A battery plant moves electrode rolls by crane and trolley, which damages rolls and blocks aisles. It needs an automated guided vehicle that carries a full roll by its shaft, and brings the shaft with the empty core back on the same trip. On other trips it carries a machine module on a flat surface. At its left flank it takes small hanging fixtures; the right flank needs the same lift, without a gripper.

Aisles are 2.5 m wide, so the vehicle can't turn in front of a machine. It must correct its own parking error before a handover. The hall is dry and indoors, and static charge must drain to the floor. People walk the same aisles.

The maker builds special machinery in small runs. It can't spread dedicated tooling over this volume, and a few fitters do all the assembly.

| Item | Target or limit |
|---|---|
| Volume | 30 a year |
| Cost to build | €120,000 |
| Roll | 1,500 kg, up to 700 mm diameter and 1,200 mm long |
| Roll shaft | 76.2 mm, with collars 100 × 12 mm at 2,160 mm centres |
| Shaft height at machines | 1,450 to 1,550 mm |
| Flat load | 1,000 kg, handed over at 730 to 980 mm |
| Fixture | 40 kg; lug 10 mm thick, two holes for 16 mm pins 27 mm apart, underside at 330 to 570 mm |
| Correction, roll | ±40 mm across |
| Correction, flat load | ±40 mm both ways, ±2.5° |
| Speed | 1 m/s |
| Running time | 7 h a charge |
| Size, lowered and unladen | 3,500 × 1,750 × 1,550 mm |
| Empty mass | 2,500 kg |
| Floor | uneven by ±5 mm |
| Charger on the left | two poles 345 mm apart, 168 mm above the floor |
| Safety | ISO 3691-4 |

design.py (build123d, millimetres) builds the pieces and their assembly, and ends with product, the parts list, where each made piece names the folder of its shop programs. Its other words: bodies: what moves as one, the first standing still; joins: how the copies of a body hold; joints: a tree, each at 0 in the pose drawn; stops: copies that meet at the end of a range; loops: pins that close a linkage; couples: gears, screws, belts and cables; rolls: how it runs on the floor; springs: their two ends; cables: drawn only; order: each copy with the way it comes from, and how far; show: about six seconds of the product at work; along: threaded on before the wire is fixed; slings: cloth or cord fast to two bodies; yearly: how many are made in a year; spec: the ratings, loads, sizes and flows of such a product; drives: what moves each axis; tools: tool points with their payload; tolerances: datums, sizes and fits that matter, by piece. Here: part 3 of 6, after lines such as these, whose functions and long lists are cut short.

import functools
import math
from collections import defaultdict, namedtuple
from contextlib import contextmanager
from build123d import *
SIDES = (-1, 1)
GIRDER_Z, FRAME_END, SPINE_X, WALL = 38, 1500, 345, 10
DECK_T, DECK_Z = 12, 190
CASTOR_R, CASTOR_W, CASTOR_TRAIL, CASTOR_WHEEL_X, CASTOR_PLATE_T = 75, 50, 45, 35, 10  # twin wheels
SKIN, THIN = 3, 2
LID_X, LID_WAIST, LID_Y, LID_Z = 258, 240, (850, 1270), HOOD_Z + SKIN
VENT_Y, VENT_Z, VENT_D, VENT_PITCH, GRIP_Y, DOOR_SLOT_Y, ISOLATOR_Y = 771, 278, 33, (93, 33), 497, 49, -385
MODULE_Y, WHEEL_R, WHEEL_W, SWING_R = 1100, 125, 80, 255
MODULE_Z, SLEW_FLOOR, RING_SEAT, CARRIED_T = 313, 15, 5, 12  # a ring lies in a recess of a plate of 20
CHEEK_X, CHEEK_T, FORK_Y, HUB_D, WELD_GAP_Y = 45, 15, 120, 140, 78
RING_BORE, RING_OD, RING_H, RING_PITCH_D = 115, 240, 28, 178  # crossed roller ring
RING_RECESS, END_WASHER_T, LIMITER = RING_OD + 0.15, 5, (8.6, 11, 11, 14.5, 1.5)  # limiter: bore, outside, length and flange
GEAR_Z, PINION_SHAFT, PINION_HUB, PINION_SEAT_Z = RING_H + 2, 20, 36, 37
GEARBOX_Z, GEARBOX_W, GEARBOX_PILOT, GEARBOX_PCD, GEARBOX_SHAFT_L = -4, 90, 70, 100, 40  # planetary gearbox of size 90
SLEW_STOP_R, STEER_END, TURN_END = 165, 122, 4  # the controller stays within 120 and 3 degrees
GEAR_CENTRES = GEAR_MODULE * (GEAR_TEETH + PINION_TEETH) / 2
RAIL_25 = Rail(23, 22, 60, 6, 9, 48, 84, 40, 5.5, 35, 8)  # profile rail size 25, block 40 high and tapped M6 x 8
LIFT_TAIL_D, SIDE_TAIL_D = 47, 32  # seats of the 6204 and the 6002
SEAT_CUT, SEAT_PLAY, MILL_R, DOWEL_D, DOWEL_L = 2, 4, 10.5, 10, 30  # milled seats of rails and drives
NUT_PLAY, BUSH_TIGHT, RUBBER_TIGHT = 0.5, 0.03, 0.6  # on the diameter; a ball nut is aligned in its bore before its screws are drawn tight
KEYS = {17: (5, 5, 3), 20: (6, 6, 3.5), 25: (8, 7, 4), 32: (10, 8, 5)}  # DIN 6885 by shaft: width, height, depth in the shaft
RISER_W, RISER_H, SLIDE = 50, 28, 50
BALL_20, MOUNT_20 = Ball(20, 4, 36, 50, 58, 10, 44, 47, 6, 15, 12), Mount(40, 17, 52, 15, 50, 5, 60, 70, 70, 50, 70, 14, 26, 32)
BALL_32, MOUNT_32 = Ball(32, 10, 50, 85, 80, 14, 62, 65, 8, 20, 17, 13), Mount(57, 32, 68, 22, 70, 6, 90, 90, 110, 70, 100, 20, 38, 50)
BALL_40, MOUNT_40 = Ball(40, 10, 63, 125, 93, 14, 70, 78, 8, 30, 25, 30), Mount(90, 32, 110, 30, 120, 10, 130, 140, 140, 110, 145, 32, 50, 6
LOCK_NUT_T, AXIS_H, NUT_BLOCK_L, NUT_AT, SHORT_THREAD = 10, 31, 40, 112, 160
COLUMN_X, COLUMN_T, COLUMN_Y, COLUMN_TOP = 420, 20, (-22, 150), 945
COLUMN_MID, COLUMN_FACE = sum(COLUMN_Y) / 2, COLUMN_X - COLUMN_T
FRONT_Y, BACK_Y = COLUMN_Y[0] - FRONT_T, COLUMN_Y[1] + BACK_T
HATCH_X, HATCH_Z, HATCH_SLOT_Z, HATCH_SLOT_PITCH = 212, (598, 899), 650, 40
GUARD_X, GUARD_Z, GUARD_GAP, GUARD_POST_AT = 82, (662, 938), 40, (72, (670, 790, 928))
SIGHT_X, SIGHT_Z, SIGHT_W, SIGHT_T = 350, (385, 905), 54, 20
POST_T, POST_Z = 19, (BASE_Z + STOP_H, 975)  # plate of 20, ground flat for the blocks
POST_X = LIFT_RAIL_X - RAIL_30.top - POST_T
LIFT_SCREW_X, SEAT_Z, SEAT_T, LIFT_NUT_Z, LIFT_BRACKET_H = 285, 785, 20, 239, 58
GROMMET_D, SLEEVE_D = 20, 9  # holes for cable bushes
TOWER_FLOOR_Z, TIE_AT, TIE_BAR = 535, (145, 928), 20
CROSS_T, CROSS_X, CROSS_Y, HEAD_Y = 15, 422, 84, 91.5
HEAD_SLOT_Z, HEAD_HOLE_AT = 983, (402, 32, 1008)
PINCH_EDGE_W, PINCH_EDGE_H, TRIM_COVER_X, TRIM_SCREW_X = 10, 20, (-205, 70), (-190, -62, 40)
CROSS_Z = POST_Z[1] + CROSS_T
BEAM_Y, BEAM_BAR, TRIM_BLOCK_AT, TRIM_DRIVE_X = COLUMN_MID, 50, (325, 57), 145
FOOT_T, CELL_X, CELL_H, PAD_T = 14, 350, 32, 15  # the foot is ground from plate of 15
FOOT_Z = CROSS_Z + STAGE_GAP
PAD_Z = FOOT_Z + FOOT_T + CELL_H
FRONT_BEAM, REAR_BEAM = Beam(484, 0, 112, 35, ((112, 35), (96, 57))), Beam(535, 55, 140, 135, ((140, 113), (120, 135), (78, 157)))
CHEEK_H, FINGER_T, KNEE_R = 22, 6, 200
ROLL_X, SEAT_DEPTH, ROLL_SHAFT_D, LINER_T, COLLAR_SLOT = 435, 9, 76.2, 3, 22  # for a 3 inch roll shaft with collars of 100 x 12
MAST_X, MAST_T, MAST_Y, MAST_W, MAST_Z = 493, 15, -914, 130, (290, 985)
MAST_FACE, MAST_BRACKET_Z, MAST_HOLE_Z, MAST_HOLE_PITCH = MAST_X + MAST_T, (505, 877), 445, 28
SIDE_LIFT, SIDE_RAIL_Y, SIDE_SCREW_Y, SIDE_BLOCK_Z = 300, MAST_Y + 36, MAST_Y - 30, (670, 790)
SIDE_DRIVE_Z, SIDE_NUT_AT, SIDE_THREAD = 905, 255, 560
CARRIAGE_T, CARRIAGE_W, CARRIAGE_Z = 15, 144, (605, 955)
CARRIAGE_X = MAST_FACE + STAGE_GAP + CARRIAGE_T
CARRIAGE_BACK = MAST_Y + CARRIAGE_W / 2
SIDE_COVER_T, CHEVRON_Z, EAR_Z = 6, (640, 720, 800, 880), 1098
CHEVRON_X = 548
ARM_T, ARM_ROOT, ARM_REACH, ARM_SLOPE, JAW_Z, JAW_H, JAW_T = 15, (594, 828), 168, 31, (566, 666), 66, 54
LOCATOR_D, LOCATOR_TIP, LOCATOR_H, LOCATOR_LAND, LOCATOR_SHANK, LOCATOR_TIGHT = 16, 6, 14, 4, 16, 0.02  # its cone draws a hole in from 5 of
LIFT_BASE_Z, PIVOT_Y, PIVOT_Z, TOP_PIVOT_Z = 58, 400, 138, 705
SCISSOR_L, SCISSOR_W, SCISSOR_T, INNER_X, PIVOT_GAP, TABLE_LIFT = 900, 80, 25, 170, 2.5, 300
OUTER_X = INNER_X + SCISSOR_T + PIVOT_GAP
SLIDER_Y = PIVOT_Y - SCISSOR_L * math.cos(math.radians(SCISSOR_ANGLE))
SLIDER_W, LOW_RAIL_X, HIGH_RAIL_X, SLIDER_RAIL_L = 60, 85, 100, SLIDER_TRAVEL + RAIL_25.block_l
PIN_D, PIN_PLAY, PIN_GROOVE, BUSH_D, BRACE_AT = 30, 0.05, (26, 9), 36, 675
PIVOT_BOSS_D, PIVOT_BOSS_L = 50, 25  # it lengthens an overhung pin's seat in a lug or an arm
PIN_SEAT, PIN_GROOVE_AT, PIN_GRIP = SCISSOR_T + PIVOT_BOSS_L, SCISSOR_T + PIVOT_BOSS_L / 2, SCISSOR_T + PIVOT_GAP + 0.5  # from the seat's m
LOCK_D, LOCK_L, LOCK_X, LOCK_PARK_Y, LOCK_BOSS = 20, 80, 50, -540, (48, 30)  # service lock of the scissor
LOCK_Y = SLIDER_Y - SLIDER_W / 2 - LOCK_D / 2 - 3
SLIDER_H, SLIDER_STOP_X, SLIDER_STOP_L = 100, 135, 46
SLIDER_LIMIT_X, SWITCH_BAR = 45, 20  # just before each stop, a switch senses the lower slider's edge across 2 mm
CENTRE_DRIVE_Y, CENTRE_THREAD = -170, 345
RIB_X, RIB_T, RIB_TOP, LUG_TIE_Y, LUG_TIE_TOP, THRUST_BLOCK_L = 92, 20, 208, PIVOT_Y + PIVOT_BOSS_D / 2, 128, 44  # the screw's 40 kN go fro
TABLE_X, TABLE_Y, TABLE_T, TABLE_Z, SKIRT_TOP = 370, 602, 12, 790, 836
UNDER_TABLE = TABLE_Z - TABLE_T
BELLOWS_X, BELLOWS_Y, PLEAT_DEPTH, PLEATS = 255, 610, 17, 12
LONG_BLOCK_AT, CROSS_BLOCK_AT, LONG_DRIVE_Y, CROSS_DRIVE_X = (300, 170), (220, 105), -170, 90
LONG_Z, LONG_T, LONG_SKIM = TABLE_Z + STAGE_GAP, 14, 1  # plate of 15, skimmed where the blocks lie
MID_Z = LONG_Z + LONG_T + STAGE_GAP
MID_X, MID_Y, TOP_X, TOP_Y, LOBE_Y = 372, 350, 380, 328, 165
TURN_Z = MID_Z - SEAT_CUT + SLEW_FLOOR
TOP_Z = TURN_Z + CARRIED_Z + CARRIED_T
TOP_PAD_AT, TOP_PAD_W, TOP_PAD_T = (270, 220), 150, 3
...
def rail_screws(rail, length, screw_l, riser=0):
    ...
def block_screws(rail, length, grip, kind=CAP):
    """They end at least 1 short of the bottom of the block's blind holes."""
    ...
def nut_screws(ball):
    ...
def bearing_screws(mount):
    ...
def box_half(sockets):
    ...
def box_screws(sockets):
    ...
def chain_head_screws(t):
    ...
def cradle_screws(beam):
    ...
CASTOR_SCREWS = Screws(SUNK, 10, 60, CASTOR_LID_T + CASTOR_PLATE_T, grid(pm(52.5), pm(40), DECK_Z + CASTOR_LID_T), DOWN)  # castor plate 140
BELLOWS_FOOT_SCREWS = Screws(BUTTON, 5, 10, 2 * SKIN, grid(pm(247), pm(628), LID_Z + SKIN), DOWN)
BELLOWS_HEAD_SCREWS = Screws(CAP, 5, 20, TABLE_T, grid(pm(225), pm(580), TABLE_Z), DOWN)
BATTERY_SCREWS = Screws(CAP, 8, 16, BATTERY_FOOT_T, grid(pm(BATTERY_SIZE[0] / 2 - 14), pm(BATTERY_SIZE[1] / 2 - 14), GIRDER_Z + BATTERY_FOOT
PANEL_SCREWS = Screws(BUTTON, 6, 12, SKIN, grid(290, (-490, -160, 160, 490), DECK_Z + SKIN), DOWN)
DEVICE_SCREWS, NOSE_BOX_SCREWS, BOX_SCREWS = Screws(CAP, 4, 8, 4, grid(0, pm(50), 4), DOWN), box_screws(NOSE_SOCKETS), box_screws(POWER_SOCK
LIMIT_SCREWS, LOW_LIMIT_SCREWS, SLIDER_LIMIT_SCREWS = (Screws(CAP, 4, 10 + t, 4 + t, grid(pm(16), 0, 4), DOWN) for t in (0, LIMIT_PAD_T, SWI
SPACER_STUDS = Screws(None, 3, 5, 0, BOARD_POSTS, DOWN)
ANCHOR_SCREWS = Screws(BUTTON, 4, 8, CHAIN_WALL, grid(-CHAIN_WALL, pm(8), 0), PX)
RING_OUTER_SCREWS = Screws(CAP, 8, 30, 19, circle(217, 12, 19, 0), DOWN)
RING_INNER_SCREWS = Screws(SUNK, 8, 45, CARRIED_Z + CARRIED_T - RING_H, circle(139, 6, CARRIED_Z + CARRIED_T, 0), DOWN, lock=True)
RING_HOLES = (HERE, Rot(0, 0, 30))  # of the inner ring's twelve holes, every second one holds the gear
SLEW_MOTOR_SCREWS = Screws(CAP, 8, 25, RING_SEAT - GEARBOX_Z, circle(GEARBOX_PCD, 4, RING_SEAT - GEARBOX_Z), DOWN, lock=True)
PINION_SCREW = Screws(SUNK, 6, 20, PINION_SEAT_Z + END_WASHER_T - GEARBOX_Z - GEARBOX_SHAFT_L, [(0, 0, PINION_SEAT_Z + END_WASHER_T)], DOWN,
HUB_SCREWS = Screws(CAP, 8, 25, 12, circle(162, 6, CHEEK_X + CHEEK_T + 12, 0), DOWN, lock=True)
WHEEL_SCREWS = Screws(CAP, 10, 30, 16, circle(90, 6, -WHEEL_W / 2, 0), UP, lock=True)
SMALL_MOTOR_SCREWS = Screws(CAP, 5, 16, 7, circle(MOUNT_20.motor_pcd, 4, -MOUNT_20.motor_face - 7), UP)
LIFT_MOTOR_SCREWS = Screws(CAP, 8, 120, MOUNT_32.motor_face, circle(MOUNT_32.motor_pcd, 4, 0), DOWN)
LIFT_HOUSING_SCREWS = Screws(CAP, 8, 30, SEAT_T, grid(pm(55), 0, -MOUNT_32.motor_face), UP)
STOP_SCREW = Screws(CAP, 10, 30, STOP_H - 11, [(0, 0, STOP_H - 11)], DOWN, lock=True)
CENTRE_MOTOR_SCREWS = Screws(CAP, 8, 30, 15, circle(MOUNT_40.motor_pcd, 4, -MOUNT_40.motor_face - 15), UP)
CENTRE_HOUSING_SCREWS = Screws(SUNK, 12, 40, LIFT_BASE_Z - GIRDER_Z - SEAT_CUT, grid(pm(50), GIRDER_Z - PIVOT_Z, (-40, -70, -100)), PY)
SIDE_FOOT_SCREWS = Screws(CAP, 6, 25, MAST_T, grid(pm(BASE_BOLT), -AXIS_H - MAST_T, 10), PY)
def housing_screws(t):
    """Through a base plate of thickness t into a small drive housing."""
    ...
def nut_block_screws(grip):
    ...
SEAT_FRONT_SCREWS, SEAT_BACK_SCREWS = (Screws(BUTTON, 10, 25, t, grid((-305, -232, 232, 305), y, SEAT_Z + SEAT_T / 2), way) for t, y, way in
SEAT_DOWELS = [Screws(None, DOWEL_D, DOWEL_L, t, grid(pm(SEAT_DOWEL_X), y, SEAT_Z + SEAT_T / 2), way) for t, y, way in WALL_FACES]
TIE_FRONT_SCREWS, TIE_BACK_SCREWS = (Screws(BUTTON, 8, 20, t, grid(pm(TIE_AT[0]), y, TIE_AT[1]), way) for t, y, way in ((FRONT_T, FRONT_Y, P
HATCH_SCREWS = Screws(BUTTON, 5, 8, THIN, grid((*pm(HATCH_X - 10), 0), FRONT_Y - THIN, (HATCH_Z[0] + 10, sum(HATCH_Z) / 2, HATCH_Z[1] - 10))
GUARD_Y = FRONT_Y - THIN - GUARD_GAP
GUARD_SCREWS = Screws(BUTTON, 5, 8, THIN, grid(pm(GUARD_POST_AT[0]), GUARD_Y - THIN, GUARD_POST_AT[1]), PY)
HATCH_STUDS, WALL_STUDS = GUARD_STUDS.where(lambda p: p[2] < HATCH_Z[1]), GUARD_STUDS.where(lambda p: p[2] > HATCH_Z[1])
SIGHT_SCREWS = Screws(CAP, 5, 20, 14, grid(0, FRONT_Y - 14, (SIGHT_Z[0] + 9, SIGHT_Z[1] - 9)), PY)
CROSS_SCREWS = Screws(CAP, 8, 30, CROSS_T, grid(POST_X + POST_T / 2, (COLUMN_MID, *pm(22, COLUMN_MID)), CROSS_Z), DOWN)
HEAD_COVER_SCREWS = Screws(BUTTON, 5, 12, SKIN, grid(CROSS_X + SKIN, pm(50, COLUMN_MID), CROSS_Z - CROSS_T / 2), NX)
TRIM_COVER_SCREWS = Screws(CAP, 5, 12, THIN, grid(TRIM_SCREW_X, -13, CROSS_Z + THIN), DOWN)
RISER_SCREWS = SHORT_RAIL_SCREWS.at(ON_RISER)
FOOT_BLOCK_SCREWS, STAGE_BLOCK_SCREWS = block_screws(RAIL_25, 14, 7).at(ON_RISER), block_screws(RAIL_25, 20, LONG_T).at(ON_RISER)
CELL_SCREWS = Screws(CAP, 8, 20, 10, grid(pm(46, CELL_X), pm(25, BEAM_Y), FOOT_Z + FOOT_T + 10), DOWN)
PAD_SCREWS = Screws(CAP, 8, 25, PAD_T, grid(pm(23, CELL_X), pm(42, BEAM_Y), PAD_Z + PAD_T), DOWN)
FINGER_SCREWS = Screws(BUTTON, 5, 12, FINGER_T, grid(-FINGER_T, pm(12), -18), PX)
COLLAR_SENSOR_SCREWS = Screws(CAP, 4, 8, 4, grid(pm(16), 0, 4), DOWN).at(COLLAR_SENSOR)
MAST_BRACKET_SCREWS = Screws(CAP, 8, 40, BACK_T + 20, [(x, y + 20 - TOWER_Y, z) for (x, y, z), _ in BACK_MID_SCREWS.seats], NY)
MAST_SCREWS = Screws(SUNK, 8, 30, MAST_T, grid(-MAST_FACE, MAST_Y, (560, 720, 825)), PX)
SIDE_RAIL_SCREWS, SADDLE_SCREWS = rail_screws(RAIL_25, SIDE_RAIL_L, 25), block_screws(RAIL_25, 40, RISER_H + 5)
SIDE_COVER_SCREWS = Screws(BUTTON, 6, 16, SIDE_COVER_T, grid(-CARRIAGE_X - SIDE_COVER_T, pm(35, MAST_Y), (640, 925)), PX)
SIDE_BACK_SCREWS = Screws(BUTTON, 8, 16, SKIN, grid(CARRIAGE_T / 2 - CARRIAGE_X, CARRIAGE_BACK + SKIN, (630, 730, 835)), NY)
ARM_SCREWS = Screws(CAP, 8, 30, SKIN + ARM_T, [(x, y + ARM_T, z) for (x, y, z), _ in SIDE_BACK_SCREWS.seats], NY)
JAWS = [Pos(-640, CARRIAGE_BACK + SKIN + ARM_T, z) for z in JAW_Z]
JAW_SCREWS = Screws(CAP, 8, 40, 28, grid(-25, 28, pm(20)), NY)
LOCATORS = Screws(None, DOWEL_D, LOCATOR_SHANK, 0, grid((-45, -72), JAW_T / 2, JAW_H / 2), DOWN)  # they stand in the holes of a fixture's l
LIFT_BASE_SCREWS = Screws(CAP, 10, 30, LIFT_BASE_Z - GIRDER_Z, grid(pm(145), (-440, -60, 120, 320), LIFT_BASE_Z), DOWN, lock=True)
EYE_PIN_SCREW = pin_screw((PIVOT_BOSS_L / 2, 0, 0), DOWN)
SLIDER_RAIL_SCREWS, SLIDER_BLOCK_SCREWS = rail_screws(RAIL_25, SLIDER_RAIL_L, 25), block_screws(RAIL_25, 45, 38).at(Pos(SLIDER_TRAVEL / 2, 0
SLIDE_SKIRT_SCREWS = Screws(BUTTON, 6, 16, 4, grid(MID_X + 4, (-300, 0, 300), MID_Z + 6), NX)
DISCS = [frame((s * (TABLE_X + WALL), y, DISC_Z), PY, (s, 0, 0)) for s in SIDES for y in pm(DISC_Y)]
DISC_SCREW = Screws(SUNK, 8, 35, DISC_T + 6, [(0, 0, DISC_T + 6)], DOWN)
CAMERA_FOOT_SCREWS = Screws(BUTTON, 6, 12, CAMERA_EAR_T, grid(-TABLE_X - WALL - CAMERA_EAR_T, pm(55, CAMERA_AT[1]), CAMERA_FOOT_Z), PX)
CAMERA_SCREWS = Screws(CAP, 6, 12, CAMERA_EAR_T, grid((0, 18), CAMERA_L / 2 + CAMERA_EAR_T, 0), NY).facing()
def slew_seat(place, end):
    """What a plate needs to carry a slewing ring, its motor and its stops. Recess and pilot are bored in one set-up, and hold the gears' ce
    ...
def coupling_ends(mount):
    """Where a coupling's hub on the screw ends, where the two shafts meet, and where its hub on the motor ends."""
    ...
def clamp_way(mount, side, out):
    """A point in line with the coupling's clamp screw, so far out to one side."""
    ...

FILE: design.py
def make_tower_tie():
    with BuildPart() as tie:
        block(pm(TIE_BAR / 2), COLUMN_Y, pm(TIE_BAR / 2, TIE_AT[1]))
        tap(*[screws.at(Pos(TIE_AT[0], 0, 0)) for screws in (TIE_FRONT_SCREWS, TIE_BACK_SCREWS)])
        tap(ANCHOR_SCREWS.at(Pos(-TIE_AT[0], 0, 0) * chain_anchor(TOWER_CHAIN)))
    return tie.part


def make_drive_seat():
    with BuildPart() as seat:
        span = (SEAT_Z, SEAT_Z + SEAT_T)
        block(pm(POST_X - 3), COLUMN_Y, span)
        plate("z", span, pm(200), (COLUMN_Y[0] + 10, COLUMN_Y[1] - 20), 20, CUT)  # with room for the motors' plugs and the chain
        seats(grid(pm(LIFT_SCREW_X), COLUMN_MID, SEAT_Z + SEAT_T), DOWN, MOUNT_32.pilot, SEAT_T)
        lead_ins(grid(pm(LIFT_SCREW_X), COLUMN_MID, SEAT_Z), UP, MOUNT_32.pilot)
        ream(*SEAT_DOWELS)
        clear(*[screws.at(*[column * LIFT_DRIVE for column in COLUMNS]) for screws in (LIFT_MOTOR_SCREWS, LIFT_HOUSING_SCREWS)])
        tap(SEAT_FRONT_SCREWS, SEAT_BACK_SCREWS)
    return seat.part


def make_hatch():
    with BuildPart() as hatch:
        span = (FRONT_Y - THIN, FRONT_Y)
        plate("y", span, pm(HATCH_X), HATCH_Z, 4)
        slots("y", span, [(x, HATCH_SLOT_Z + HATCH_SLOT_PITCH * k + v) for x in pm(87) for k in range(6) for v in (-10, 0, 10)], 108, 5)  # too narrow for a finger
        clear(HATCH_SCREWS, HATCH_STUDS)
    return hatch.part


def make_hatch_guard():
    with BuildPart() as guard:
        span = (GUARD_Y - THIN, GUARD_Y)
        plate("y", span, pm(GUARD_X), GUARD_Z, 4)
        slots("y", span, [(0, 745), (0, 872)], 68, 12)
        clear(GUARD_SCREWS)
    return guard.part


def make_sight_frame():
    with BuildPart() as sight:
        span = (FRONT_Y - SIGHT_T, FRONT_Y)
        plate("y", span, pm(SIGHT_W / 2), SIGHT_Z, 4)
        slots("y", span, [(0, sum(SIGHT_Z) / 2)], SIGHT_Z[1] - SIGHT_Z[0] - 56, 20, 90)
        clear(SIGHT_SCREWS, sunk=SIGHT_T - SIGHT_SCREWS.grip)
    return sight.part


def make_sight_pane():
    with BuildPart() as pane:
        plate("y", (FRONT_Y - SIGHT_T - SKIN, FRONT_Y - SIGHT_T), pm(17), (SIGHT_Z[0] + 17, SIGHT_Z[1] - 17), 4)
    return pane.part


def make_cross_bar():
    with BuildPart() as bar:
        ear = [(POST_X - 14, CROSS_Y), (POST_X, HEAD_Y - 0.5), (CROSS_X, HEAD_Y - 0.5)]  # each end fills its head cover, and backs the edge under it
        prism("z", (POST_Z[1], CROSS_Z), both([(x, COLUMN_MID + s * y) for s in SIDES for x, y in ear[::-s]]), 4)
        holes([(chain_legs(TOWER_CHAIN)[1], TOWER_CHAIN.y + 2, CROSS_Z)], DOWN, 18, CROSS_T)  # cable way
        milled(*CROSS_BAR_SEATS)
        clear(CROSS_SCREWS.at(*COLUMNS), housing_screws(CROSS_T).at(TRIM_DRIVE), chain_head_screws(CROSS_T).at(chain_head(TOWER_CHAIN)))
        tap(RISER_SCREWS.at(*TRIM_RAILS), TRIM_COVER_SCREWS, through=CROSS_T)
        tap(HEAD_COVER_SCREWS.at(*COLUMNS))
    return bar.part


def make_head_cover():
    with BuildPart() as cover:
        x, (front, back), (hole_x, hole_y, hole_z) = CROSS_X + SKIN / 2, pm(HEAD_Y + SKIN / 2, COLUMN_MID), HEAD_HOLE_AT
        folded("z", (POST_Z[1], FOOT_Z - 4), [(POST_X, front), (x, front), (x, back), (POST_X, back)], SKIN)
        slots("x", pm(SKIN / 2, x), [(COLUMN_MID, HEAD_SLOT_Z)], 60, 10)
        holes(grid(CROSS_X, pm(hole_y, COLUMN_MID), hole_z), PX, 8, SKIN)
        holes([(hole_x, front - SKIN, hole_z)], PY, 8, back - front + 2 * SKIN)
        clear(HEAD_COVER_SCREWS)
    return cover.part


def make_trim_cover():
    with BuildPart() as cover:
        front, back, top, foot = -3, BEAM_Y + 34, FOOT_Z - 3, CROSS_Z + THIN / 2
        folded("x", TRIM_COVER_X, [(COLUMN_MID - CROSS_Y, foot), (front, foot), (front, top), (back, top), (back, CROSS_Z + 18)], THIN)
        clear(TRIM_COVER_SCREWS)
    return cover.part


def make_beam_foot():
    with BuildPart() as foot:
        plate("z", (FOOT_Z, FOOT_Z + FOOT_T), (214, 415), pm(CROSS_Y, BEAM_Y), 8)
        clear(FOOT_BLOCK_SCREWS.at(*TRIM_PAIR), nut_block_screws(8).at(TRIM_DRIVE * Pos(0, 0, NUT_AT)), sunk=FOOT_T)
        tap(CELL_SCREWS, through=FOOT_T)
    return foot.part


def make_beam_pad():
    with BuildPart() as seat:
        plate("z", (PAD_Z, PAD_Z + PAD_T), pm(35, CELL_X), pm(56, BEAM_Y), 5)
        clear(PAD_SCREWS)
    return seat.part


def crossbeam(beam):
    z = PAD_Z + PAD_T + beam.rise
    block(pm(beam.half), pm(BEAM_BAR / 2, BEAM_Y), (z, z + BEAM_BAR))
    tap(cradle_screws(beam).at(*[end * cradle(beam) for end in BEAM_ENDS]))


def make_front_beam():
    with BuildPart() as beam:
        crossbeam(FRONT_BEAM)
    return beam.part


def make_rear_beam():
    with BuildPart() as beam:
        crossbeam(REAR_BEAM)
    return beam.part


def make_front_beam_rib():
    with BuildPart() as rib:
        y = BEAM_BAR / 2
        prism("x", pm(6), [(y, 0), (54, 0), (54, 6), (y + 5, BEAM_BAR - 2), (y, BEAM_BAR - 2)])
    return rib.part


def make_rear_beam_rib():
    with BuildPart() as rib:
        y, rise = BEAM_BAR / 2, REAR_BEAM.rise
        prism("x", pm(6), [(y / 2, 0), (54, 0), (54, 6), (y + 5, rise + BEAM_BAR - 2), (y, rise + BEAM_BAR - 2), (y, rise), (y / 2, rise)])
    return rib.part


def make_beam_knee():
    with BuildPart() as knee:
        z, rise = PAD_Z + PAD_T, REAR_BEAM.rise
        root, heel, tip = CELL_X - 26, (CELL_X + 35, z), (CELL_X + 140, z + rise - 4)
        with BuildSketch(across("y", BEAM_Y - BEAM_BAR / 4), mode=Mode.PRIVATE) as section:
            with BuildLine():
                Polyline(tip, (tip[0], z + rise), (root, z + rise), (root, z), heel)
                RadiusArc(heel, tip, KNEE_R)
            make_face()
        pad(section.sketch, "y", pm(BEAM_BAR / 4, BEAM_Y))
    return knee.part


def cradle_block(beam):
    """Two cheeks carry the shaft, and the slot between them takes its collar, so that it can't slide in a stop."""
    top = beam.block_h + CHEEK_H
    prism("y", pm(BEAM_BAR / 2), [(0, 0), (beam.block_l, 0), *beam.shoulder, (0, top)])
    holes([(seat_at(beam), -BEAM_BAR / 2, top - SEAT_DEPTH + ROLL_SHAFT_D / 2)], PY, ROLL_SHAFT_D + 2 * LINER_T, BEAM_BAR)
    milled(collar_slot(beam))
    clear(cradle_screws(beam), sunk=beam.block_h)
    tap(FINGER_SCREWS.at(Pos(0, 0, beam.block_h)))


def make_front_cradle():
    with BuildPart() as support:
        cradle_block(FRONT_BEAM)
    return support.part


def make_rear_cradle():
    with BuildPart() as support:
        cradle_block(REAR_BEAM)
    return support.part


def make_cradle_finger():
    with BuildPart() as finger:
        plate("x", (-FINGER_T, 0), pm(22), (-30, 45), 6)
        plate("x", (-FINGER_T, 0), pm(COLLAR_SLOT / 2), (0, 60), 4, CUT)  # for the shaft's collar
        clear(FINGER_SCREWS)
        tap(COLLAR_SENSOR_SCREWS, through=FINGER_T)
    return finger.part


# ---------------------------------------------------------------- side carriages
def make_mast_bracket():
    with BuildPart() as bracket:
        block((-MAST_X, 30 - COLUMN_X), pm(10, MAST_Y), MAST_BRACKET_Z)
        clear(MAST_BRACKET_SCREWS)
        tap(MAST_SCREWS)
    return bracket.part


def make_mast():
    with BuildPart() as mast:
        span = (-MAST_FACE, -MAST_X)
        plate("x", span, pm(MAST_W / 2, MAST_Y), MAST_Z, 6)
        slots("x", span, [(y, 383) for y in pm(17, SIDE_SCREW_Y)], 90, 16, 90)
        holes(grid(-MAST_FACE, MAST_Y, [MAST_HOLE_Z + MAST_HOLE_PITCH * k for k in range(4)]), PX, 9, MAST_T)
        milled(*MAST_SEATS)
        clear(MAST_SCREWS, housing_screws(MAST_T).at(SIDE_DRIVE), SIDE_FOOT_SCREWS.at(SIDE_FOOT))
        tap(SIDE_RAIL_SCREWS.at(SIDE_RAIL), STOP_SCREW.at(*SIDE_STOPS), through=MAST_T)
    return mast.part


def make_side_screw_foot():
    with BuildPart() as foot:
        block(pm(30), (-AXIS_H, 24), (0, 20))
        seats(CENTRE, UP, SIDE_TAIL_D, 20)  # for a 6002 bearing
        tap(SIDE_FOOT_SCREWS)
    return foot.part


def make_block_saddle():
    with BuildPart() as saddle:
        block(pm(25), pm(25), (RAIL_25.top, RAIL_25.top + RISER_H))
        clear(SADDLE_SCREWS)
    return saddle.part


def make_carriage_plate():
    with BuildPart() as carriage:
        block((-CARRIAGE_X, CARRIAGE_T - CARRIAGE_X), pm(CARRIAGE_W / 2, MAST_Y), (CARRIAGE_Z[0] + 5, CARRIAGE_Z[1] - 5))
        clear(SADDLE_SCREWS.at(*SIDE_BLOCKS), nut_block_screws(8).at(SIDE_DRIVE * Pos(0, 0, SIDE_NUT_AT)), sunk=CARRIAGE_T)
        tap(SIDE_COVER_SCREWS, through=CARRIAGE_T)
        tap(SIDE_BACK_SCREWS, SIDE_BACK_SCREWS.at(Pos(2 * (CARRIAGE_T / 2 - CARRIAGE_X), 2 * MAST_Y, 0) * HALF_TURN))
    return carriage.part


def make_side_cover_left():
    with BuildPart() as cover:
        t, top = SIDE_COVER_T, CARRIAGE_Z[1]
        x, y = -CARRIAGE_X - t / 2, MAST_Y - CARRIAGE_W / 2 - 8
        folded("z", CARRIAGE_Z, [(x, CARRIAGE_BACK), (x, y), (-MAST_FACE, y)], t)
        span = pm(t / 2, y)
        prism("y", span, [(-582, top), (-MAST_FACE, top), (-MAST_FACE, EAR_Z), (-545, EAR_Z)])
        prism("y", span, [(-562, top + 8), (-522, top + 8), (-522, EAR_Z - 12), (-534, EAR_Z - 12)], 2, CUT)
        for z in CHEVRON_Z:
            prism("y", span, [(u - CHEVRON_X, z + v) for u, v in both([(0, -16), (22, 5), (15, 13), (0, -1)])], 1.5, CUT)
        slots("x", pm(t / 2, x), [(v, 890) for v in pm(35, MAST_Y)], 40, 14, 45)
        clear(SIDE_COVER_SCREWS)
    return cover.part


def make_side_cover_right():
    with BuildPart() as cover:
        add(make_side_cover_left().mirror(Plane.YZ))
    return cover.part


def make_side_back():
    with BuildPart() as back:
        plate("y", (CARRIAGE_BACK, CARRIAGE_BACK + SKIN), (-CARRIAGE_X - SIDE_COVER_T, -MAST_FACE), CARRIAGE_Z, 3)
        clear(SIDE_BACK_SCREWS)
    return back.part


ARM_TIP = (-ARM_ROOT[0] - ARM_REACH, ARM_ROOT[1] - ARM_REACH * math.tan(math.radians(ARM_SLOPE)))


def make_arm_plate():
    with BuildPart() as arm:
        span, (x, z) = (CARRIAGE_BACK + SKIN, CARRIAGE_BACK + SKIN + ARM_T), ARM_ROOT
        prism("y", span, [(-560, 528), (-560, 855), (-x, 855), (-x, z), ARM_TIP, (ARM_TIP[0], 712), (-685, 708), (-685, 528)])
        plate("y", span, (-636, -610), (660, 692), 6, CUT)
        plate("y", span, (-630, -590), (550, 586), 8, CUT)
        clear(ARM_SCREWS)
        tap(JAW_SCREWS.at(*JAWS), through=ARM_T)
    return arm.part


def make_arm_strap():
    with BuildPart() as strap:
        block((0, 185), (0, 70), (0, 8))
    return strap.part


def make_arm_jaw():
    with BuildPart() as jaw:
        prism("y", (0, JAW_T), [(0, -JAW_H / 2), (-86, -JAW_H / 2), (-106, 0), (-86, JAW_H / 2), (0, JAW_H / 2)])
        clear(JAW_SCREWS, sunk=JAW_T)
        ream(LOCATORS)
    return jaw.part


def make_locating_pin():
    with BuildPart() as pin:
        r, head = (DOWEL_D + LOCATOR_TIGHT) / 2, LOCATOR_D / 2
        turned([(0, -LOCATOR_SHANK), (r - 1, -LOCATOR_SHANK), (r, 1 - LOCATOR_SHANK), (r, 0), (head, 0), (head, LOCATOR_LAND), (LOCATOR_TIP / 2, LOCATOR_H), (0, LOCATOR_H)])
    return pin.part


# ---------------------------------------------------------------- centre lift
def make_lift_base():
    with BuildPart() as base:
        prism("z", (GIRDER_Z, LIFT_BASE_Z), both([(170, -548), (170, 300), (215, 330), (215, 470)]), 8)
        milled(*LIFT_BASE_SEATS)
        clear(LIFT_BASE_SCREWS, CENTRE_HOUSING_SCREWS.at(CENTRE_DRIVE))
        holes(THRUST_CLAMPS, DOWN, 9, RIB_T + LIFT_BASE_Z - GIRDER_Z)
        tap(SLIDER_RAIL_SCREWS.at(*LOW_RAILS), through=20)
        tap(SLIDER_LIMIT_SCREWS.at(*SLIDER_LIMITS))
    return base.part


def make_base_rib():
    with BuildPart() as rib:
        front = CENTRE_DRIVE_Y - THRUST_BLOCK_L
        prism("x", (0, RIB_T), [(front, LIFT_BASE_Z), (LUG_TIE_Y, LIFT_BASE_Z), (LUG_TIE_Y, LUG_TIE_TOP), (LUG_TIE_Y - 120, RIB_TOP), (CENTRE_DRIVE_Y + 10, RIB_TOP), (front, PIVOT_Z)])
        holes([spot(CENTRE_DRIVE, clamp_way(MOUNT_40, PX, 0))], PX, 24, RIB_T)  # a key reaches the coupling through here
    return rib.part


def make_lug_tie():
    with BuildPart() as tie:
        block(pm(INNER_X), (LUG_TIE_Y, LUG_TIE_Y + RIB_T), (LIFT_BASE_Z, LUG_TIE_TOP))
    return tie.part


def make_thrust_block():
    with BuildPart() as shoulder:
        block(pm(RIB_X), (CENTRE_DRIVE_Y - THRUST_BLOCK_L, CENTRE_DRIVE_Y), (LIFT_BASE_Z, LIFT_BASE_Z + RIB_T))  # the housing bears on its milled face
        holes(THRUST_CLAMPS, DOWN, 9, RIB_T)  # to clamp it on the mill
    return shoulder.part


def make_slider_stop():
    with BuildPart() as stop_block:
        prism("x", pm(SCISSOR_T / 2), [(0, 0), (SLIDER_STOP_L, 0), (SLIDER_STOP_L, 20), (20, 66), (0, 66)])
    return stop_block.part


def make_switch_block():
    with BuildPart() as seat:
        block(pm(24), pm(SWITCH_BAR / 2), (-SWITCH_BAR, 0))
        clear(SLIDER_LIMIT_SCREWS)
    return seat.part


def pin_eye():
    """A seat for a pivot pin, cut in line through plate and boss once they are welded."""
    holes(CENTRE, PX, PIN_D, PIN_SEAT)


def make_pivot_boss():
    with BuildPart() as boss:
        rods(CENTRE, PX, PIVOT_BOSS_D, PIVOT_BOSS_L)
        pin_eye()
        holes([(PIVOT_BOSS_L / 2, 0, 0)], UP, EYE_PIN_SCREW.d, PIVOT_BOSS_D)  # tapped for the pin's set screw
    return boss.part


def pivot_lug(height):
    prism("x", (0, SCISSOR_T), both([(55, -height), (55, 10 - height), (30, 30)]))
    pin_eye()


def make_base_lug():
    with BuildPart() as lug:
        pivot_lug(PIVOT_Z - LIFT_BASE_Z)
    return lug.part


def make_table_lug():
    with BuildPart() as lug:
        pivot_lug(UNDER_TABLE - TOP_PIVOT_Z)
    return lug.part


def scissor_arm(bushes):
    with BuildSketch(Plane.YZ, mode=Mode.PRIVATE) as outline:
        SlotCenterToCenter(SCISSOR_L, SCISSOR_W)
    pad(outline.sketch, "x", (0, SCISSOR_T))
    seats(grid(0, bushes, 0), PX, BUSH_D, SCISSOR_T)


def make_inner_arm():
    with BuildPart() as arm:
        scissor_arm(pm(SCISSOR_L / 2))
        pin_eye()
    return arm.part


def make_outer_arm():
    with BuildPart() as arm:
        scissor_arm((0, *pm(SCISSOR_L / 2)))
    return arm.part


def brace(half):
    rods([(-half, 0, 0)], PX, 50, 2 * half)
    holes([(-half, 0, 0)], PX, 40, 2 * half)
    holes([(0, 0, -25)], UP, 5.5, 10)  # vent for welding


def make_inner_brace():
    with BuildPart() as tube:
        brace(INNER_X)
    return tube.part


def make_outer_brace():
    with BuildPart() as tube:
        brace(OUTER_X)
    return tube.part


def make_pivot_pin():
    with BuildPart() as pin:
        r, neck, end, grip = (PIN_D - PIN_PLAY) / 2, PIN_GROOVE[0] / 2, -PIN_SEAT, PIN_GRIP
        low, high = pm(PIN_GROOVE[1] / 2, -PIN_GROOVE_AT)
        turned([(0, end), (r - 1, end), (r, end + 1), (r, low), (neck, low), (neck, high), (r - LEAD_IN, high), (r, high + LEAD_IN), (r, grip), (22, grip), (22, grip + 7), (21, grip + 8), (0, grip + 8)])
        tap(Screws(None, 10, 15, 0, [(0, 0, grip + 8)], DOWN))  # for a puller
    return pin.part


def slider_bar(half, zs, rails):
    block(pm(half), pm(SLIDER_W / 2, SLIDER_Y), zs)
    clear(SLIDER_BLOCK_SCREWS.at(*rails), sunk=zs[1] - zs[0])


def pin_seats(x, z):
    drill = PIN_D - 0.5
    for s in SIDES:
        with Locations(aimed((s * x, SLIDER_Y, z), (-s, 0, 0))):
            Cylinder(PIN_D / 2, PIN_SEAT + 3, align=FOOTED, mode=CUT)
            with Locations((0, 0, PIN_SEAT + 3)):
                Cone(drill / 2, 0, 0.3 * drill, align=FOOTED, mode=CUT)  # the drill's point
        holes([(s * (x - PIN_GROOVE_AT), SLIDER_Y - SLIDER_W / 2, z)], PY, EYE_PIN_SCREW.d, SLIDER_W / 2)


def make_lower_slider():
    with BuildPart() as slider:
        low = LIFT_BASE_Z - SEAT_CUT + RAIL_25.top
        slider_bar(INNER_X - PIVOT_GAP, (low, low + SLIDER_H), LOW_RAILS)
        pin_seats(INNER_X - PIVOT_GAP, PIVOT_Z)
        seats([(0, SLIDER_Y - SLIDER_W / 2, PIVOT_Z)], PY, BALL_40.nut_d + NUT_PLAY, SLIDER_W)
        tap(nut_screws(BALL_40).at(CENTRE_DRIVE * Pos(0, 0, CENTRE_NUT_AT)))
    return slider.part


def make_upper_slider():
    with BuildPart() as slider:
        high = UNDER_TABLE + SEAT_CUT - RAIL_25.top
        slider_bar(OUTER_X - PIVOT_GAP, (high - 65, high), HIGH_RAILS)
        pin_seats(OUTER_X - PIVOT_GAP, TOP_PIVOT_Z)
    return slider.part


def make_lock_boss():
    with BuildPart() as boss:
        w, h = LOCK_BOSS
        block(pm(w / 2), pm(w / 2), (-h, 0))
        holes(CENTRE, DOWN, LOCK_D, h)
    return boss.part


def make_lock_pin():
    with BuildPart() as pin:
        r = LOCK_D / 2 - 0.2  # for service it is dropped through the boss, where it stands in the upper slider's way and props the raised table
        turned([(0, -LOCK_L), (r - 2, -LOCK_L), (r, 2 - LOCK_L), (r, 0), (15, 0), (15, 24), (14, 25), (0, 25)])
    return pin.part


# ---------------------------------------------------------------- table
def make_table_plate():
    with BuildPart() as table:
        span = (UNDER_TABLE, TABLE_Z)
        block(pm(TABLE_X), pm(TABLE_Y), span)
        for x, y, _ in grid(pm(312), pm(440), 0):
            plate("z", span, pm(38, x), pm(135, y), 20, CUT)
        holes([(chain_legs(TABLE_CHAIN)[1], TABLE_CHAIN.y, TABLE_Z)], DOWN, 26, TABLE_T)  # cable way
        holes(grid(LOCK_X, (LOCK_Y, LOCK_PARK_Y), TABLE_Z), DOWN, LOCK_D, TABLE_T)
        milled(*TABLE_SEATS, *UNDER_TABLE_SEATS)
        clear(BELLOWS_HEAD_SCREWS, housing_screws(TABLE_T).at(LONG_DRIVE), chain_head_screws(TABLE_T).at(chain_head(TABLE_CHAIN)))
        tap(SLIDER_RAIL_SCREWS.at(*HIGH_RAILS), RISER_SCREWS.at(*LONG_RAILS), BOX_SCREWS.at(TABLE_BOX), through=TABLE_T)
    return table.part


def make_table_side():
    with BuildPart() as side:
        end, (near, far) = TABLE_Y + WALL, pm(28, DISC_Y)
        prism("x", (TABLE_X, TABLE_X + WALL), both([(end, UNDER_TABLE), (end, SKIRT_TOP), (far + 12, SKIRT_TOP), (far, DISC_Z + 22), (near, DISC_Z + 22), (near - 12, SKIRT_TOP)]))
        tap(DISC_SCREW.at(*DISCS), CAMERA_FOOT_SCREWS.at(HALF_TURN), through=WALL)
        holes([(TABLE_X, -CAMERA_AT[1], CAMERA_FOOT_Z)], PX, GROMMET_D, WALL)  # cable way
    return side.part


def make_table_end():
    with BuildPart() as end:
        block(pm(TABLE_X), (-TABLE_Y - WALL, -TABLE_Y), (UNDER_TABLE, SKIRT_TOP))
    return end.part


def make_buffer_face():
    with BuildPart() as face:
        turned([(0, DISC_T), (DISC_D / 2 - 2, DISC_T), (DISC_D / 2 - 2, DISC_T + 4), (DISC_D / 2 - 4, DISC_T + 6), (0, DISC_T + 6)])
        clear(DISC_SCREW)
    return face.part


def make_long_slide():
    with BuildPart() as slide:
        x, y = LONG_BLOCK_AT
        quarter = [(x - 32, 140), (x - 32, y + 32), (x + 32, y + 32)]
        span = (LONG_Z - LONG_SKIM, LONG_Z + LONG_T)
        prism("z", span, both([*quarter, *[(u, -v) for u, v in quarter[::-1]]]), 8)
        plate("z", span, (-290, -170), pm(55), 20, CUT)
        plate("z", span, pm(GEARBOX_W / 2 + SLIDE + 5), pm(GEARBOX_W / 2 + 5, GEAR_CENTRES), 4, CUT)  # the turning gearbox passes here
        holes(LONG_CLAMPS, DOWN, 9, LONG_T + LONG_SKIM)  # to clamp it on the mill
        milled(*LONG_SLIDE_SEATS, *UNDER_LONG_SEATS)
        clear(STAGE_BLOCK_SCREWS.at(*LONG_RAILS), nut_block_screws(LONG_T).at(LONG_DRIVE * Pos(0, 0, NUT_AT)), housing_screws(LONG_T + LONG_SKIM).at(CROSS_DRIVE))
        tap(RISER_SCREWS.at(*CROSS_RAILS), through=LONG_T)
    return slide.part

def make_cross_slide():
    with BuildPart() as slide:
        plate("z", (MID_Z - SEAT_CUT, TURN_Z + RING_SEAT), pm(MID_X), pm(MID_Y), 10)
        milled(*CROSS_SLIDE_SEATS)
        slew_seat(TABLE_SLEW, TURN_END)
        clear(FOOT_BLOCK_SCREWS.at(*CROSS_RAILS), nut_block_screws(8).at(CROSS_DRIVE * Pos(0, 0, NUT_AT)), sunk=SLEW_FLOOR)
        tap(SLIDE_SKIRT_SCREWS.at(*ENDS))
    return slide.part


def make_slide_skirt():
    with BuildPart() as skirt:
        (near, far), low, band = pm(75, LOBE_Y), 885, MID_Z - 4
        prism("x", (MID_X, MID_X + 4), both([(MID_Y - 10, TURN_Z + RING_SEAT), (MID_Y - 10, band), (far, band), (far, low), (near, low), (near, band)]), 4)
        holes(grid(MID_X, pm(LOBE_Y), 907), PX, 16, 4)
        clear(SLIDE_SKIRT_SCREWS)
    return skirt.part


def make_table_top():
    with BuildPart() as top:
        plate("z", (TOP_Z - CARRIED_T, TOP_Z), pm(TOP_X), pm(TOP_Y), 20)
        clear(RING_INNER_SCREWS.at(TABLE_SLEW))
        tap(STOP_SCREW.at(TABLE_SLEW * SLEW_STOP), through=CARRIED_T)
    return top.part


def make_camera_bracket():
    with BuildPart() as bracket:
        (x, y, z), back = CAMERA_AT, -TABLE_X - WALL - CAMERA_EAR_T / 2
        ends, tip = pm((CAMERA_L + CAMERA_EAR_T) / 2, y), x - 22
        folded("z", pm(36, z - 4), [(tip, ends[0]), (back, ends[0]), (back, ends[1]), (tip, ends[1])], CAMERA_EAR_T)
        for s in SIDES:
            prism("y", pm(CAMERA_L, y), [(tip, z - 4 + s * 16), (tip, z - 4 + s * 36), (tip + 26, z - 4 + s * 36)], mode=CUT)
        clear(CAMERA_FOOT_SCREWS, CAMERA_SCREWS.at(CAMERA))
        holes([(-TABLE_X - WALL, y, CAMERA_FOOT_Z)], NX, GROMMET_D, CAMERA_EAR_T)
    return bracket.part


# ---------------------------------------------------------------- electrics
def make_control_panel():
    with BuildPart() as panel:
        x, z = PANEL_X - SKIN / 2, DECK_Z + SKIN / 2
        folded("y", pm(PANEL_Y), [(x, PANEL_TOP), (x, z), (304, z)], SKIN)
        block(pm(SKIN / 2, x), pm(CHAIN_W / 2, TABLE_CHAIN.y), (PANEL_TOP, TABLE_CHAIN.screw_z + 8))  # so high, the chain's loop clears the floor with the table down
        clear(PANEL_SCREWS)
        tap(DEVICE_SCREWS.at(*RIGHT_PLACES, *LEFT_PLACES), SPACER_STUDS.at(BOARD), ANCHOR_SCREWS.at(chain_anchor(TABLE_CHAIN)), through=SKIN)
    return panel.part


def make_safety_board():
    with BuildPart() as board:
        plate("z", (0, BOARD_T), pm(BOARD_W / 2), pm(BOARD_H / 2), 2)
        holes(BOARD_POSTS, UP, BOARD_HOLE_D, BOARD_T)
    return board.part


# ---------------------------------------------------------------- bought: screws, guides and drives
def make_screw(kind, d, length):
    head = {3: 5.5, 4: 7, 5: 8.5, 6: 10, 8: 13, 10: 16, 12: 18}[d]
    with BuildPart() as screw:
        tip = [(0, -length), (d / 2 - 0.6, -length), (d / 2, 0.6 - length)]
        if kind == CAP:
            top, key = d, 0.8 * d
            turned([*tip, (d / 2, 0), (head / 2, 0), (head / 2, 0.9 * d), (head / 2 - 0.1 * d, d), (0, d)])
        elif kind == BUTTON:
            top, key, rim = 0.55 * d, 0.62 * d, {4: 7.6, 5: 9.5, 6: 10.5, 8: 14, 10: 17.5}[d] / 2
            with BuildSketch(Plane.XZ):
                with BuildLine():
                    Polyline((0.4 * d, top), (0, top), *tip, (d / 2, 0), (rim, 0), (rim, 0.08 * d))
                    RadiusArc((rim, 0.08 * d), (0.4 * d, top), -1.1 * d)
                make_face()
            revolve(axis=Axis.Z)
        else:
            top, key = 0, (0.62 if kind == SUNK else 0.5) * d
            turned([*tip, *([(d / 2, -0.62 * d), (1.12 * d, 0)] if kind == SUNK else [(d / 2, 0)]), (0, 0)])
        with BuildSketch(Plane.XY.offset(top)):
            RegularPolygon(key / 2, 6, major_radius=False)
        extrude(amount=-0.4 * d, mode=CUT)
    return screw.part


def rail_section(rail, length, play, mode):
    w, h = rail.w / 2 + play, rail.h
    prism("x", pm(length / 2), both([(w, -play), (w, 0.45 * h), (0.73 * w, 0.58 * h), (0.73 * w, 0.68 * h), (w, 0.8 * h), (w, h + play)]), mode=mode)


def make_rail(rail, length):
    with BuildPart() as bar:
        rail_section(rail, length, 0, Mode.ADD)
        clear(rail_screws(rail, length, 25), sunk=rail.sink)
    return bar.part


def make_rail_block(rail):
    with BuildPart() as carriage:
        block(pm(rail.block_l / 2 - 12), pm(rail.block_w / 2), (rail.gap, rail.top))
        block(pm(rail.block_l / 2), pm(rail.block_w / 2 - 1), (rail.gap, rail.top - 2))  # end caps with wipers
        rail_section(rail, rail.block_l, 0.15, CUT)
        tap(block_screws(rail, 0, 0), through=rail.deep)
    return carriage.part


def key_span(mount):
    """Along the end of a ball screw."""
    return mount.shaft_l - mount.motor_face + 5, -mount.depth - 5 - LOCK_NUT_T


def key_block(shaft, span, side_play=0, top_play=0, mode=Mode.ADD):
    w, h, depth = KEYS[shaft]
    block((shaft / 2 - depth, shaft / 2 - depth + h + top_play), pm(w / 2 + side_play), span, mode)


def make_key(ball, mount):
    with BuildPart() as key:
        key_block(ball.end, key_span(mount))
    return key.part


def make_ball_screw(ball, mount, length, tail=0):
    with BuildPart() as screw:
        start, r, j, e = mount.flange_t + 2, ball.d / 2, ball.journal / 2, ball.end / 2
        back, end = -mount.depth - 2 - LOCK_NUT_T, mount.shaft_l - mount.motor_face + 2
        tip = [(j + 0.005, start + length + z) for z in (0, tail)] if tail else []  # k5 for the tail bearing
        turned([(0, end), (e, end), (e, back), (j, back), (j, start), (r, start), (r, start + length), *tip, (0, start + length + tail)])
        if ball.end in KEYS:
            key_block(ball.end, key_span(mount), mode=CUT)
    return screw.part


def make_ball_nut(ball):
    with BuildPart() as nut:
        disc(ball.flange_d, 0, ball.flange_t)
        block(pm(ball.flange_d), pm(ball.flat / 2), (0, ball.flange_t), Mode.INTERSECT)
        disc(ball.nut_d - 0.04, ball.flange_t - ball.nut_l, 0)
        if ball.safety_nut:  # its plain thread catches the load if the balls fail
            disc(ball.nut_d - 3, ball.flange_t, ball.flange_t + ball.safety_nut)
        disc(ball.d + 0.4, -ball.nut_l, ball.nut_l, CUT)
        clear(nut_screws(ball))
    return nut.part


def bearing_pair(ball, mount, play):
    r, race, low, high = ball.journal / 2 + 3 + play, ball.journal / 2 + 7 + play, -mount.depth - 2, mount.flange_t + 2
    return [(r, low), (r, low + 6 - play), (race, low + 6 - play), (race, high - 8 + play), (r, high - 8 + play), (r, high)]


def make_support_housing(ball, mount):
    with BuildPart() as housing:
        disc(mount.pcd + 2.3 * mount.bolt, 0, mount.flange_t)
        block(pm(mount.flange / 2), pm(mount.flange / 2), (0, mount.flange_t), Mode.INTERSECT)
        disc(mount.bore - 0.04, -mount.depth, 0)
        with BuildSketch(Plane.XZ):
            Polygon((0, -mount.depth - 2), *bearing_pair(ball, mount, 0.1), (0, mount.flange_t + 2), align=None)
        revolve(axis=Axis.Z, mode=CUT)
        clear(bearing_screws(mount))
    return housing.part


def make_support_rings(ball, mount):
    with BuildPart() as rings:
        turned([(ball.journal / 2, -mount.depth - 2), *bearing_pair(ball, mount, 0), (ball.journal / 2, mount.flange_t + 2)])
    return rings.part


def make_lock_nut(ball):
    with BuildPart() as nut:
        disc(ball.journal + 11, -LOCK_NUT_T, 0)
        with PolarLocations(ball.journal / 2 + 5.5, 4):
            Box(4, 4, 2 * LOCK_NUT_T, mode=CUT)
        disc(ball.journal, -LOCK_NUT_T, 0, CUT)
    return nut.part


def make_coupling(ball, mount):
    with BuildPart() as coupling:
        (high, middle, low), r = coupling_ends(mount), mount.coupling_d / 2
        turned([(ball.end / 2, high), (r, high), (r, middle + 3), (r - 2, middle + 3), (r - 2, middle - 3), (r, middle - 3), (r, low), (mount.shaft / 2, low), (mount.shaft / 2, middle), (ball.end / 2, middle)])
        for shaft, span in ((ball.end, (middle, high)), (mount.shaft, (low, middle))):
            if shaft in KEYS:
                key_block(shaft, span, 0.01, 0.3, CUT)
    return coupling.part


def servo_body(axis, span, w, centre=(0, 0)):
    a, b = w / 2, 0.2 * w
    prism(axis, span, [(centre[0] + u, centre[1] + v) for u, v in both([(b, -a), (a, -b), (a, b), (b, a)])])


def output_face(mount):
    """The pilot round a motor's shaft, and the room in which the shaft turns."""
    disc(mount.pilot - 0.04, -mount.motor_face, 3 - mount.motor_face)
    disc(mount.shaft + 0.2, -mount.motor_face - 30, 3 - mount.motor_face, CUT)


def make_motor_shaft(mount):
    with BuildPart() as shaft:
        end = mount.shaft_l - mount.motor_face
        disc(mount.shaft, -mount.motor_face - 30, end)
        if mount.shaft in KEYS:
            key_block(mount.shaft, (8 - mount.motor_face, end - 2))
    return shaft.part


def make_small_servo():
    with BuildPart() as servo:
        z = -MOUNT_20.motor_face
        plate("z", (z - 7, z), pm(30), pm(30), 4)
        for span, w in (((z - 85, z - 7), 60), ((z - 120, z - 85), 57), ((z - 155, z - 120), 60)):  # motor, brake, encoder with driver
            servo_body("z", span, w)
        rods(grid(pm(12), 0, z - 155), DOWN, 16, 10)  # keyed sockets
        output_face(MOUNT_20)
        clear(SMALL_MOTOR_SCREWS)
    return servo.part


def make_lift_servo():
    with BuildPart() as servo:
        z = -MOUNT_32.motor_face
        plate("z", (z - 92, z), pm(45), pm(45), 8)  # right-angle head
        rods([(0, -45, z - 48)], NY, 78, 45)  # planetary stage
        for span, w in (((-190, -90), 80), ((-228, -190), 76), ((-250, -228), 66)):  # motor, brake, encoder
            servo_body("y", span, w, (0, z - 48))
        rods(grid(0, (-125, -165), z - 8), UP, 18, 10)  # keyed sockets
        output_face(MOUNT_32)
        tap(LIFT_MOTOR_SCREWS)
    return servo.part


def make_centre_servo():
    with BuildPart() as servo:
        z = -MOUNT_40.motor_face
        plate("z", (z - 15, z), pm(65), pm(65), 8)
        disc(120, z - 140, z - 15)  # planetary gearbox
        for span, w in (((z - 290, z - 140), 130), ((z - 345, z - 290), 124), ((z - 375, z - 345), 90)):
            servo_body("z", span, w)
        rods(grid(0, 60, (z - 265, z - 315)), PY, 26, 22)
        output_face(MOUNT_40)
        clear(CENTRE_MOTOR_SCREWS)
    return servo.part


def make_slewing_servo():
    with BuildPart() as servo:
        plate("z", (-80, 0), pm(GEARBOX_W / 2), pm(GEARBOX_W / 2), 8)
        rods([(GEARBOX_W / 2, 0, -48)], PX, 58, 30)
        for span, w in (((75, 145), 60), ((145, 175), 57), ((175, 200), 60)):
            servo_body("x", span, w, (0, -48))
        rods(grid(200, pm(12), -48), PX, 16, 8)
        disc(GEARBOX_PILOT - 0.04, 0, 3)
        disc(PINION_SHAFT + 5.2, -30, 3, CUT)
        tap(SLEW_MOTOR_SCREWS)
    return servo.part


def make_slewing_shaft():
    with BuildPart() as shaft:
        end = GEARBOX_Z + GEARBOX_SHAFT_L
        disc(PINION_SHAFT + 5, GEARBOX_Z - 30, 0)
        disc(PINION_SHAFT - 0.02, 0, end)
        key_block(PINION_SHAFT, (4, end - 4))
        tap(PINION_SCREW)
    return shaft.part


def make_end_washer():
    with BuildPart() as washer:
        disc(27.5, PINION_SEAT_Z, PINION_SEAT_Z + END_WASHER_T)
        clear(PINION_SCREW)
    return washer.part


def make_ring_outer():
    with BuildPart() as ring:
        r = RING_PITCH_D / 2 + 0.1
        turned([(r + 3, 0), (RING_OD / 2, 0), (RING_OD / 2, RING_H), (r + 3, RING_H), (r + 3, 22), (r, 22), (r + 8, 14), (r, 6), (r + 3, 6)])
        clear(RING_OUTER_SCREWS, sunk=RING_H)
    return ring.part


def make_ring_inner():
    with BuildPart() as ring:
        r = RING_PITCH_D / 2 - 0.1
        turned([(RING_BORE / 2, 0), (r - 3, 0), (r - 3, 6), (r, 6), (r + 8, 14), (r, 22), (r - 3, 22), (r - 3, RING_H), (RING_BORE / 2, RING_H)])
        tap(RING_INNER_SCREWS.at(*RING_HOLES), through=RING_H)
    return ring.part


def make_traction_servo():
    with BuildPart() as servo:
        z, r = CHEEK_X + CHEEK_T, HUB_D / 2
        turned([(0, 10), (50.1, 10), (50.1, -10), (r, -10), (r, z), (90, z), (90, z + 12), (65, z + 12), (65, 180), (60, 180), (60, 215), (45, 215), (45, 235), (0, 235)])  # reducer, motor, brake, encoder
        block(pm(25), (60, 82), (110, 160))  # terminal box
        clear(HUB_SCREWS)
    return servo.part


def make_traction_flange():
    with BuildPart() as flange:
        turned([(0, -32), (29.97, -32), (29.97, -24), (62, -24), (62, -11), (50, -11), (50, 9.9), (0, 9.9)])
        tap(WHEEL_SCREWS)
    return flange.part


def make_wheel_centre():
    with BuildPart() as centre:
        w = WHEEL_W / 2
        turned([(30, -w), (100, -w), (100, w), (85, w), (80, -24), (30, -24)])
        clear(WHEEL_SCREWS)
    return centre.part


def make_wheel_tyre():
    with BuildPart() as tyre:
        disc(2 * WHEEL_R, *pm(WHEEL_W / 2))
        fillet(tyre.edges().filter_by(GeomType.CIRCLE), 6)
        disc(200, *pm(WHEEL_W / 2), CUT)
    return tyre.part


def make_castor_plate():
    with BuildPart() as top:
        plate("z", (DECK_Z - CASTOR_PLATE_T, DECK_Z), pm(70), pm(55), 10)
        disc(96, DECK_Z - 22, DECK_Z - CASTOR_PLATE_T)
        disc(40, DECK_Z - 32, DECK_Z - 22)
        clear(CASTOR_SCREWS)
    return top.part


def make_castor_fork():
    with BuildPart() as fork:
        crown, web = DECK_Z - 22.1, CASTOR_WHEEL_X - CASTOR_W / 2 - 2
        disc(100, crown - 14, crown)
        prism("x", pm(web), [(-45, crown - 14), (CASTOR_TRAIL - 22, CASTOR_R - 18), (CASTOR_TRAIL + 22, CASTOR_R - 18), (CASTOR_TRAIL + 22, CASTOR_R + 20), (45, crown - 14)])
        disc(40.2, crown - 12, crown, CUT)
        for s in SIDES:
            rods([(0, CASTOR_TRAIL, CASTOR_R)], (s, 0, 0), 20, 2 * CASTOR_WHEEL_X - web)
            rods([(s * (2 * CASTOR_WHEEL_X - web), CASTOR_TRAIL, CASTOR_R)], (s, 0, 0), 30, 4)
    return fork.part


def make_castor_wheel():
    with BuildPart() as wheel:
        disc(2 * CASTOR_R, *pm(CASTOR_W / 2))
        fillet(wheel.edges().filter_by(GeomType.CIRCLE), 5)
        disc(50, *pm(CASTOR_W / 2 + 1.8))
        disc(20.1, *pm(CASTOR_W), CUT)
    return wheel.part


def make_nut(d, flats, body, height):
    with BuildPart() as nut:
        with BuildSketch():
            RegularPolygon(flats / 2, 6, major_radius=False)
        extrude(amount=body)
        disc(1.5 * d, body, height)  # nylon insert
        disc(d, 0, height, CUT)
    return nut.part


def make_dowel():
    with BuildPart() as pin:
        disc(DOWEL_D, 0, DOWEL_L)
        chamfer(pin.edges().filter_by(GeomType.CIRCLE), 1)
    return pin.part


def make_cradle_liner():
    with BuildPart() as liner:
        w, axis = (BEAM_BAR - COLLAR_SLOT) / 2, ROLL_SHAFT_D / 2
        rods([(0, -w / 2, axis)], PY, ROLL_SHAFT_D + 2 * LINER_T, w)
        holes([(0, -w / 2, axis)], PY, ROLL_SHAFT_D, w)
        block(pm(ROLL_SHAFT_D), pm(w), (SEAT_DEPTH, 2 * ROLL_SHAFT_D), CUT)
    return liner.part


def make_table_pad():
    with BuildPart() as mat:
        plate("z", (0, TOP_PAD_T), pm(TOP_PAD_W / 2), pm(TOP_PAD_W / 2), 10)
    return mat.part


def make_race(seat, track, width):
    with BuildPart() as ring:
        r, middle = track / 2, width / 2
        turned([(seat / 2, 0), (r, 0), (r, middle - 1), (r - 0.8, middle), (r, middle + 1), (r, width), (seat / 2, width)])
    return ring.part


def make_ring(inside, outside, width):
    with BuildPart() as ring:
        disc(outside, 0, width)
        disc(inside, 0, width, CUT)
    return ring.part


def make_flanged_bush(bore, outside, length, flange, flange_t):
    with BuildPart() as bush:
        turned([(bore / 2, -flange_t), (flange / 2, -flange_t), (flange / 2, 0), (outside / 2, 0), (outside / 2, length - 0.5), (outside / 2 - 0.5, length), (bore / 2, length)])
    return bush.part


def make_bellows():
    with BuildPart() as bellows:
        low, high = LID_Z + SKIN, UNDER_TABLE - 8
        for wall, mode in ((0, Mode.ADD), (1.5, CUT)):
            folds = []
            for k in range(2 * PLEATS + 1):
                inset = wall + PLEAT_DEPTH * (1 - k % 2)
                with BuildSketch(Plane.XY.offset(low + (high - low) * k / (2 * PLEATS)), mode=Mode.PRIVATE) as fold:
                    Rectangle(2 * (BELLOWS_X - inset), 2 * (BELLOWS_Y - inset))
                folds.append(fold.sketch)
            loft(folds, ruled=True, mode=mode)
        for span, end, inset in (((LID_Z, low), 640, PLEAT_DEPTH + 3), ((high, UNDER_TABLE), BELLOWS_Y, 42)):  # clamp frames
            block(pm(BELLOWS_X), pm(end), span)
            block(pm(BELLOWS_X - inset), pm(BELLOWS_Y - inset), span, CUT)
        clear(BELLOWS_FOOT_SCREWS)
        tap(BELLOWS_HEAD_SCREWS, through=8)
    return bellows.part


# ---------------------------------------------------------------- bought: electrics and sensors
def make_battery():
    with BuildPart() as battery:
        x, y, h = BATTERY_SIZE
        plate("z", (GIRDER_Z, GIRDER_Z + h), pm(x / 2), pm(y / 2), 10)
        for u, v, _ in grid(pm(x / 2), pm(y / 2), 0):  # a driver reaches the foot's screws down these corners
            plate("z", (GIRDER_Z + BATTERY_FOOT_T, GIRDER_Z + h), pm(28, u), pm(28, v), 8, CUT)
        rods(grid(pm(180), pm(30), GIRDER_Z + h), UP, 26, 16)  # keyed power and data sockets
        block(pm(60), pm(10), (GIRDER_Z + h, GIRDER_Z + h + 22))  # lifting handle
        block(pm(50), pm(10), (GIRDER_Z + h, GIRDER_Z + h + 14), CUT)
        clear(BATTERY_SCREWS)
    return battery.part


def make_device(width, depth, fins=0, handle=False):
    """A unit for a panel: a foot plate with two screw holes, a case, and rows of keyed plugs above and below."""
    with BuildPart() as device:
        case = PLUG_Y - 6
        block(pm(width / 2), pm(56), (0, 4))
        plate("z", (4, depth), pm(width / 2), pm(case), 3)
        for x, y, _ in grid(SIDES, SIDES, 0):
            block((x * 10, x * (width / 2 - 4)), (y * case, y * PLUG_Y), (12, depth - 4))
        if fins:
            with Locations((0, 0, depth)), GridLocations(width / fins, 1, fins - 1, 1):
                Box(width / fins / 2, 2 * case - 12, 16, mode=CUT)
        if handle:
            x = ISOLATOR_Y - min(RIGHT_DEVICES)
            rods([(x, 0, depth)], UP, 46, 4)
            plate("z", (depth + 4, depth + 18), pm(6, x), pm(22), 4)
        clear(DEVICE_SCREWS)
    return device.part


def make_box(sockets):
    with BuildPart() as box:
        w, half = SOCKET_PITCH * (sockets.rows[-1] + 0.5), box_half(sockets)
        plate("z", (0, 4), pm(w), pm(half + 15), 4)
        plate("z", (4, SOCKET_Z - 8), pm(w), pm(half), 4)
        rods([(SOCKET_PITCH * row, SOCKET_PITCH * column, SOCKET_Z) for row in sockets.rows for column in sockets.columns], DOWN, 12, 8)
        if sockets.feed_d:
            disc(sockets.feed_d, SOCKET_Z - 8, SOCKET_Z)
        clear(box_screws(sockets))
    return box.part
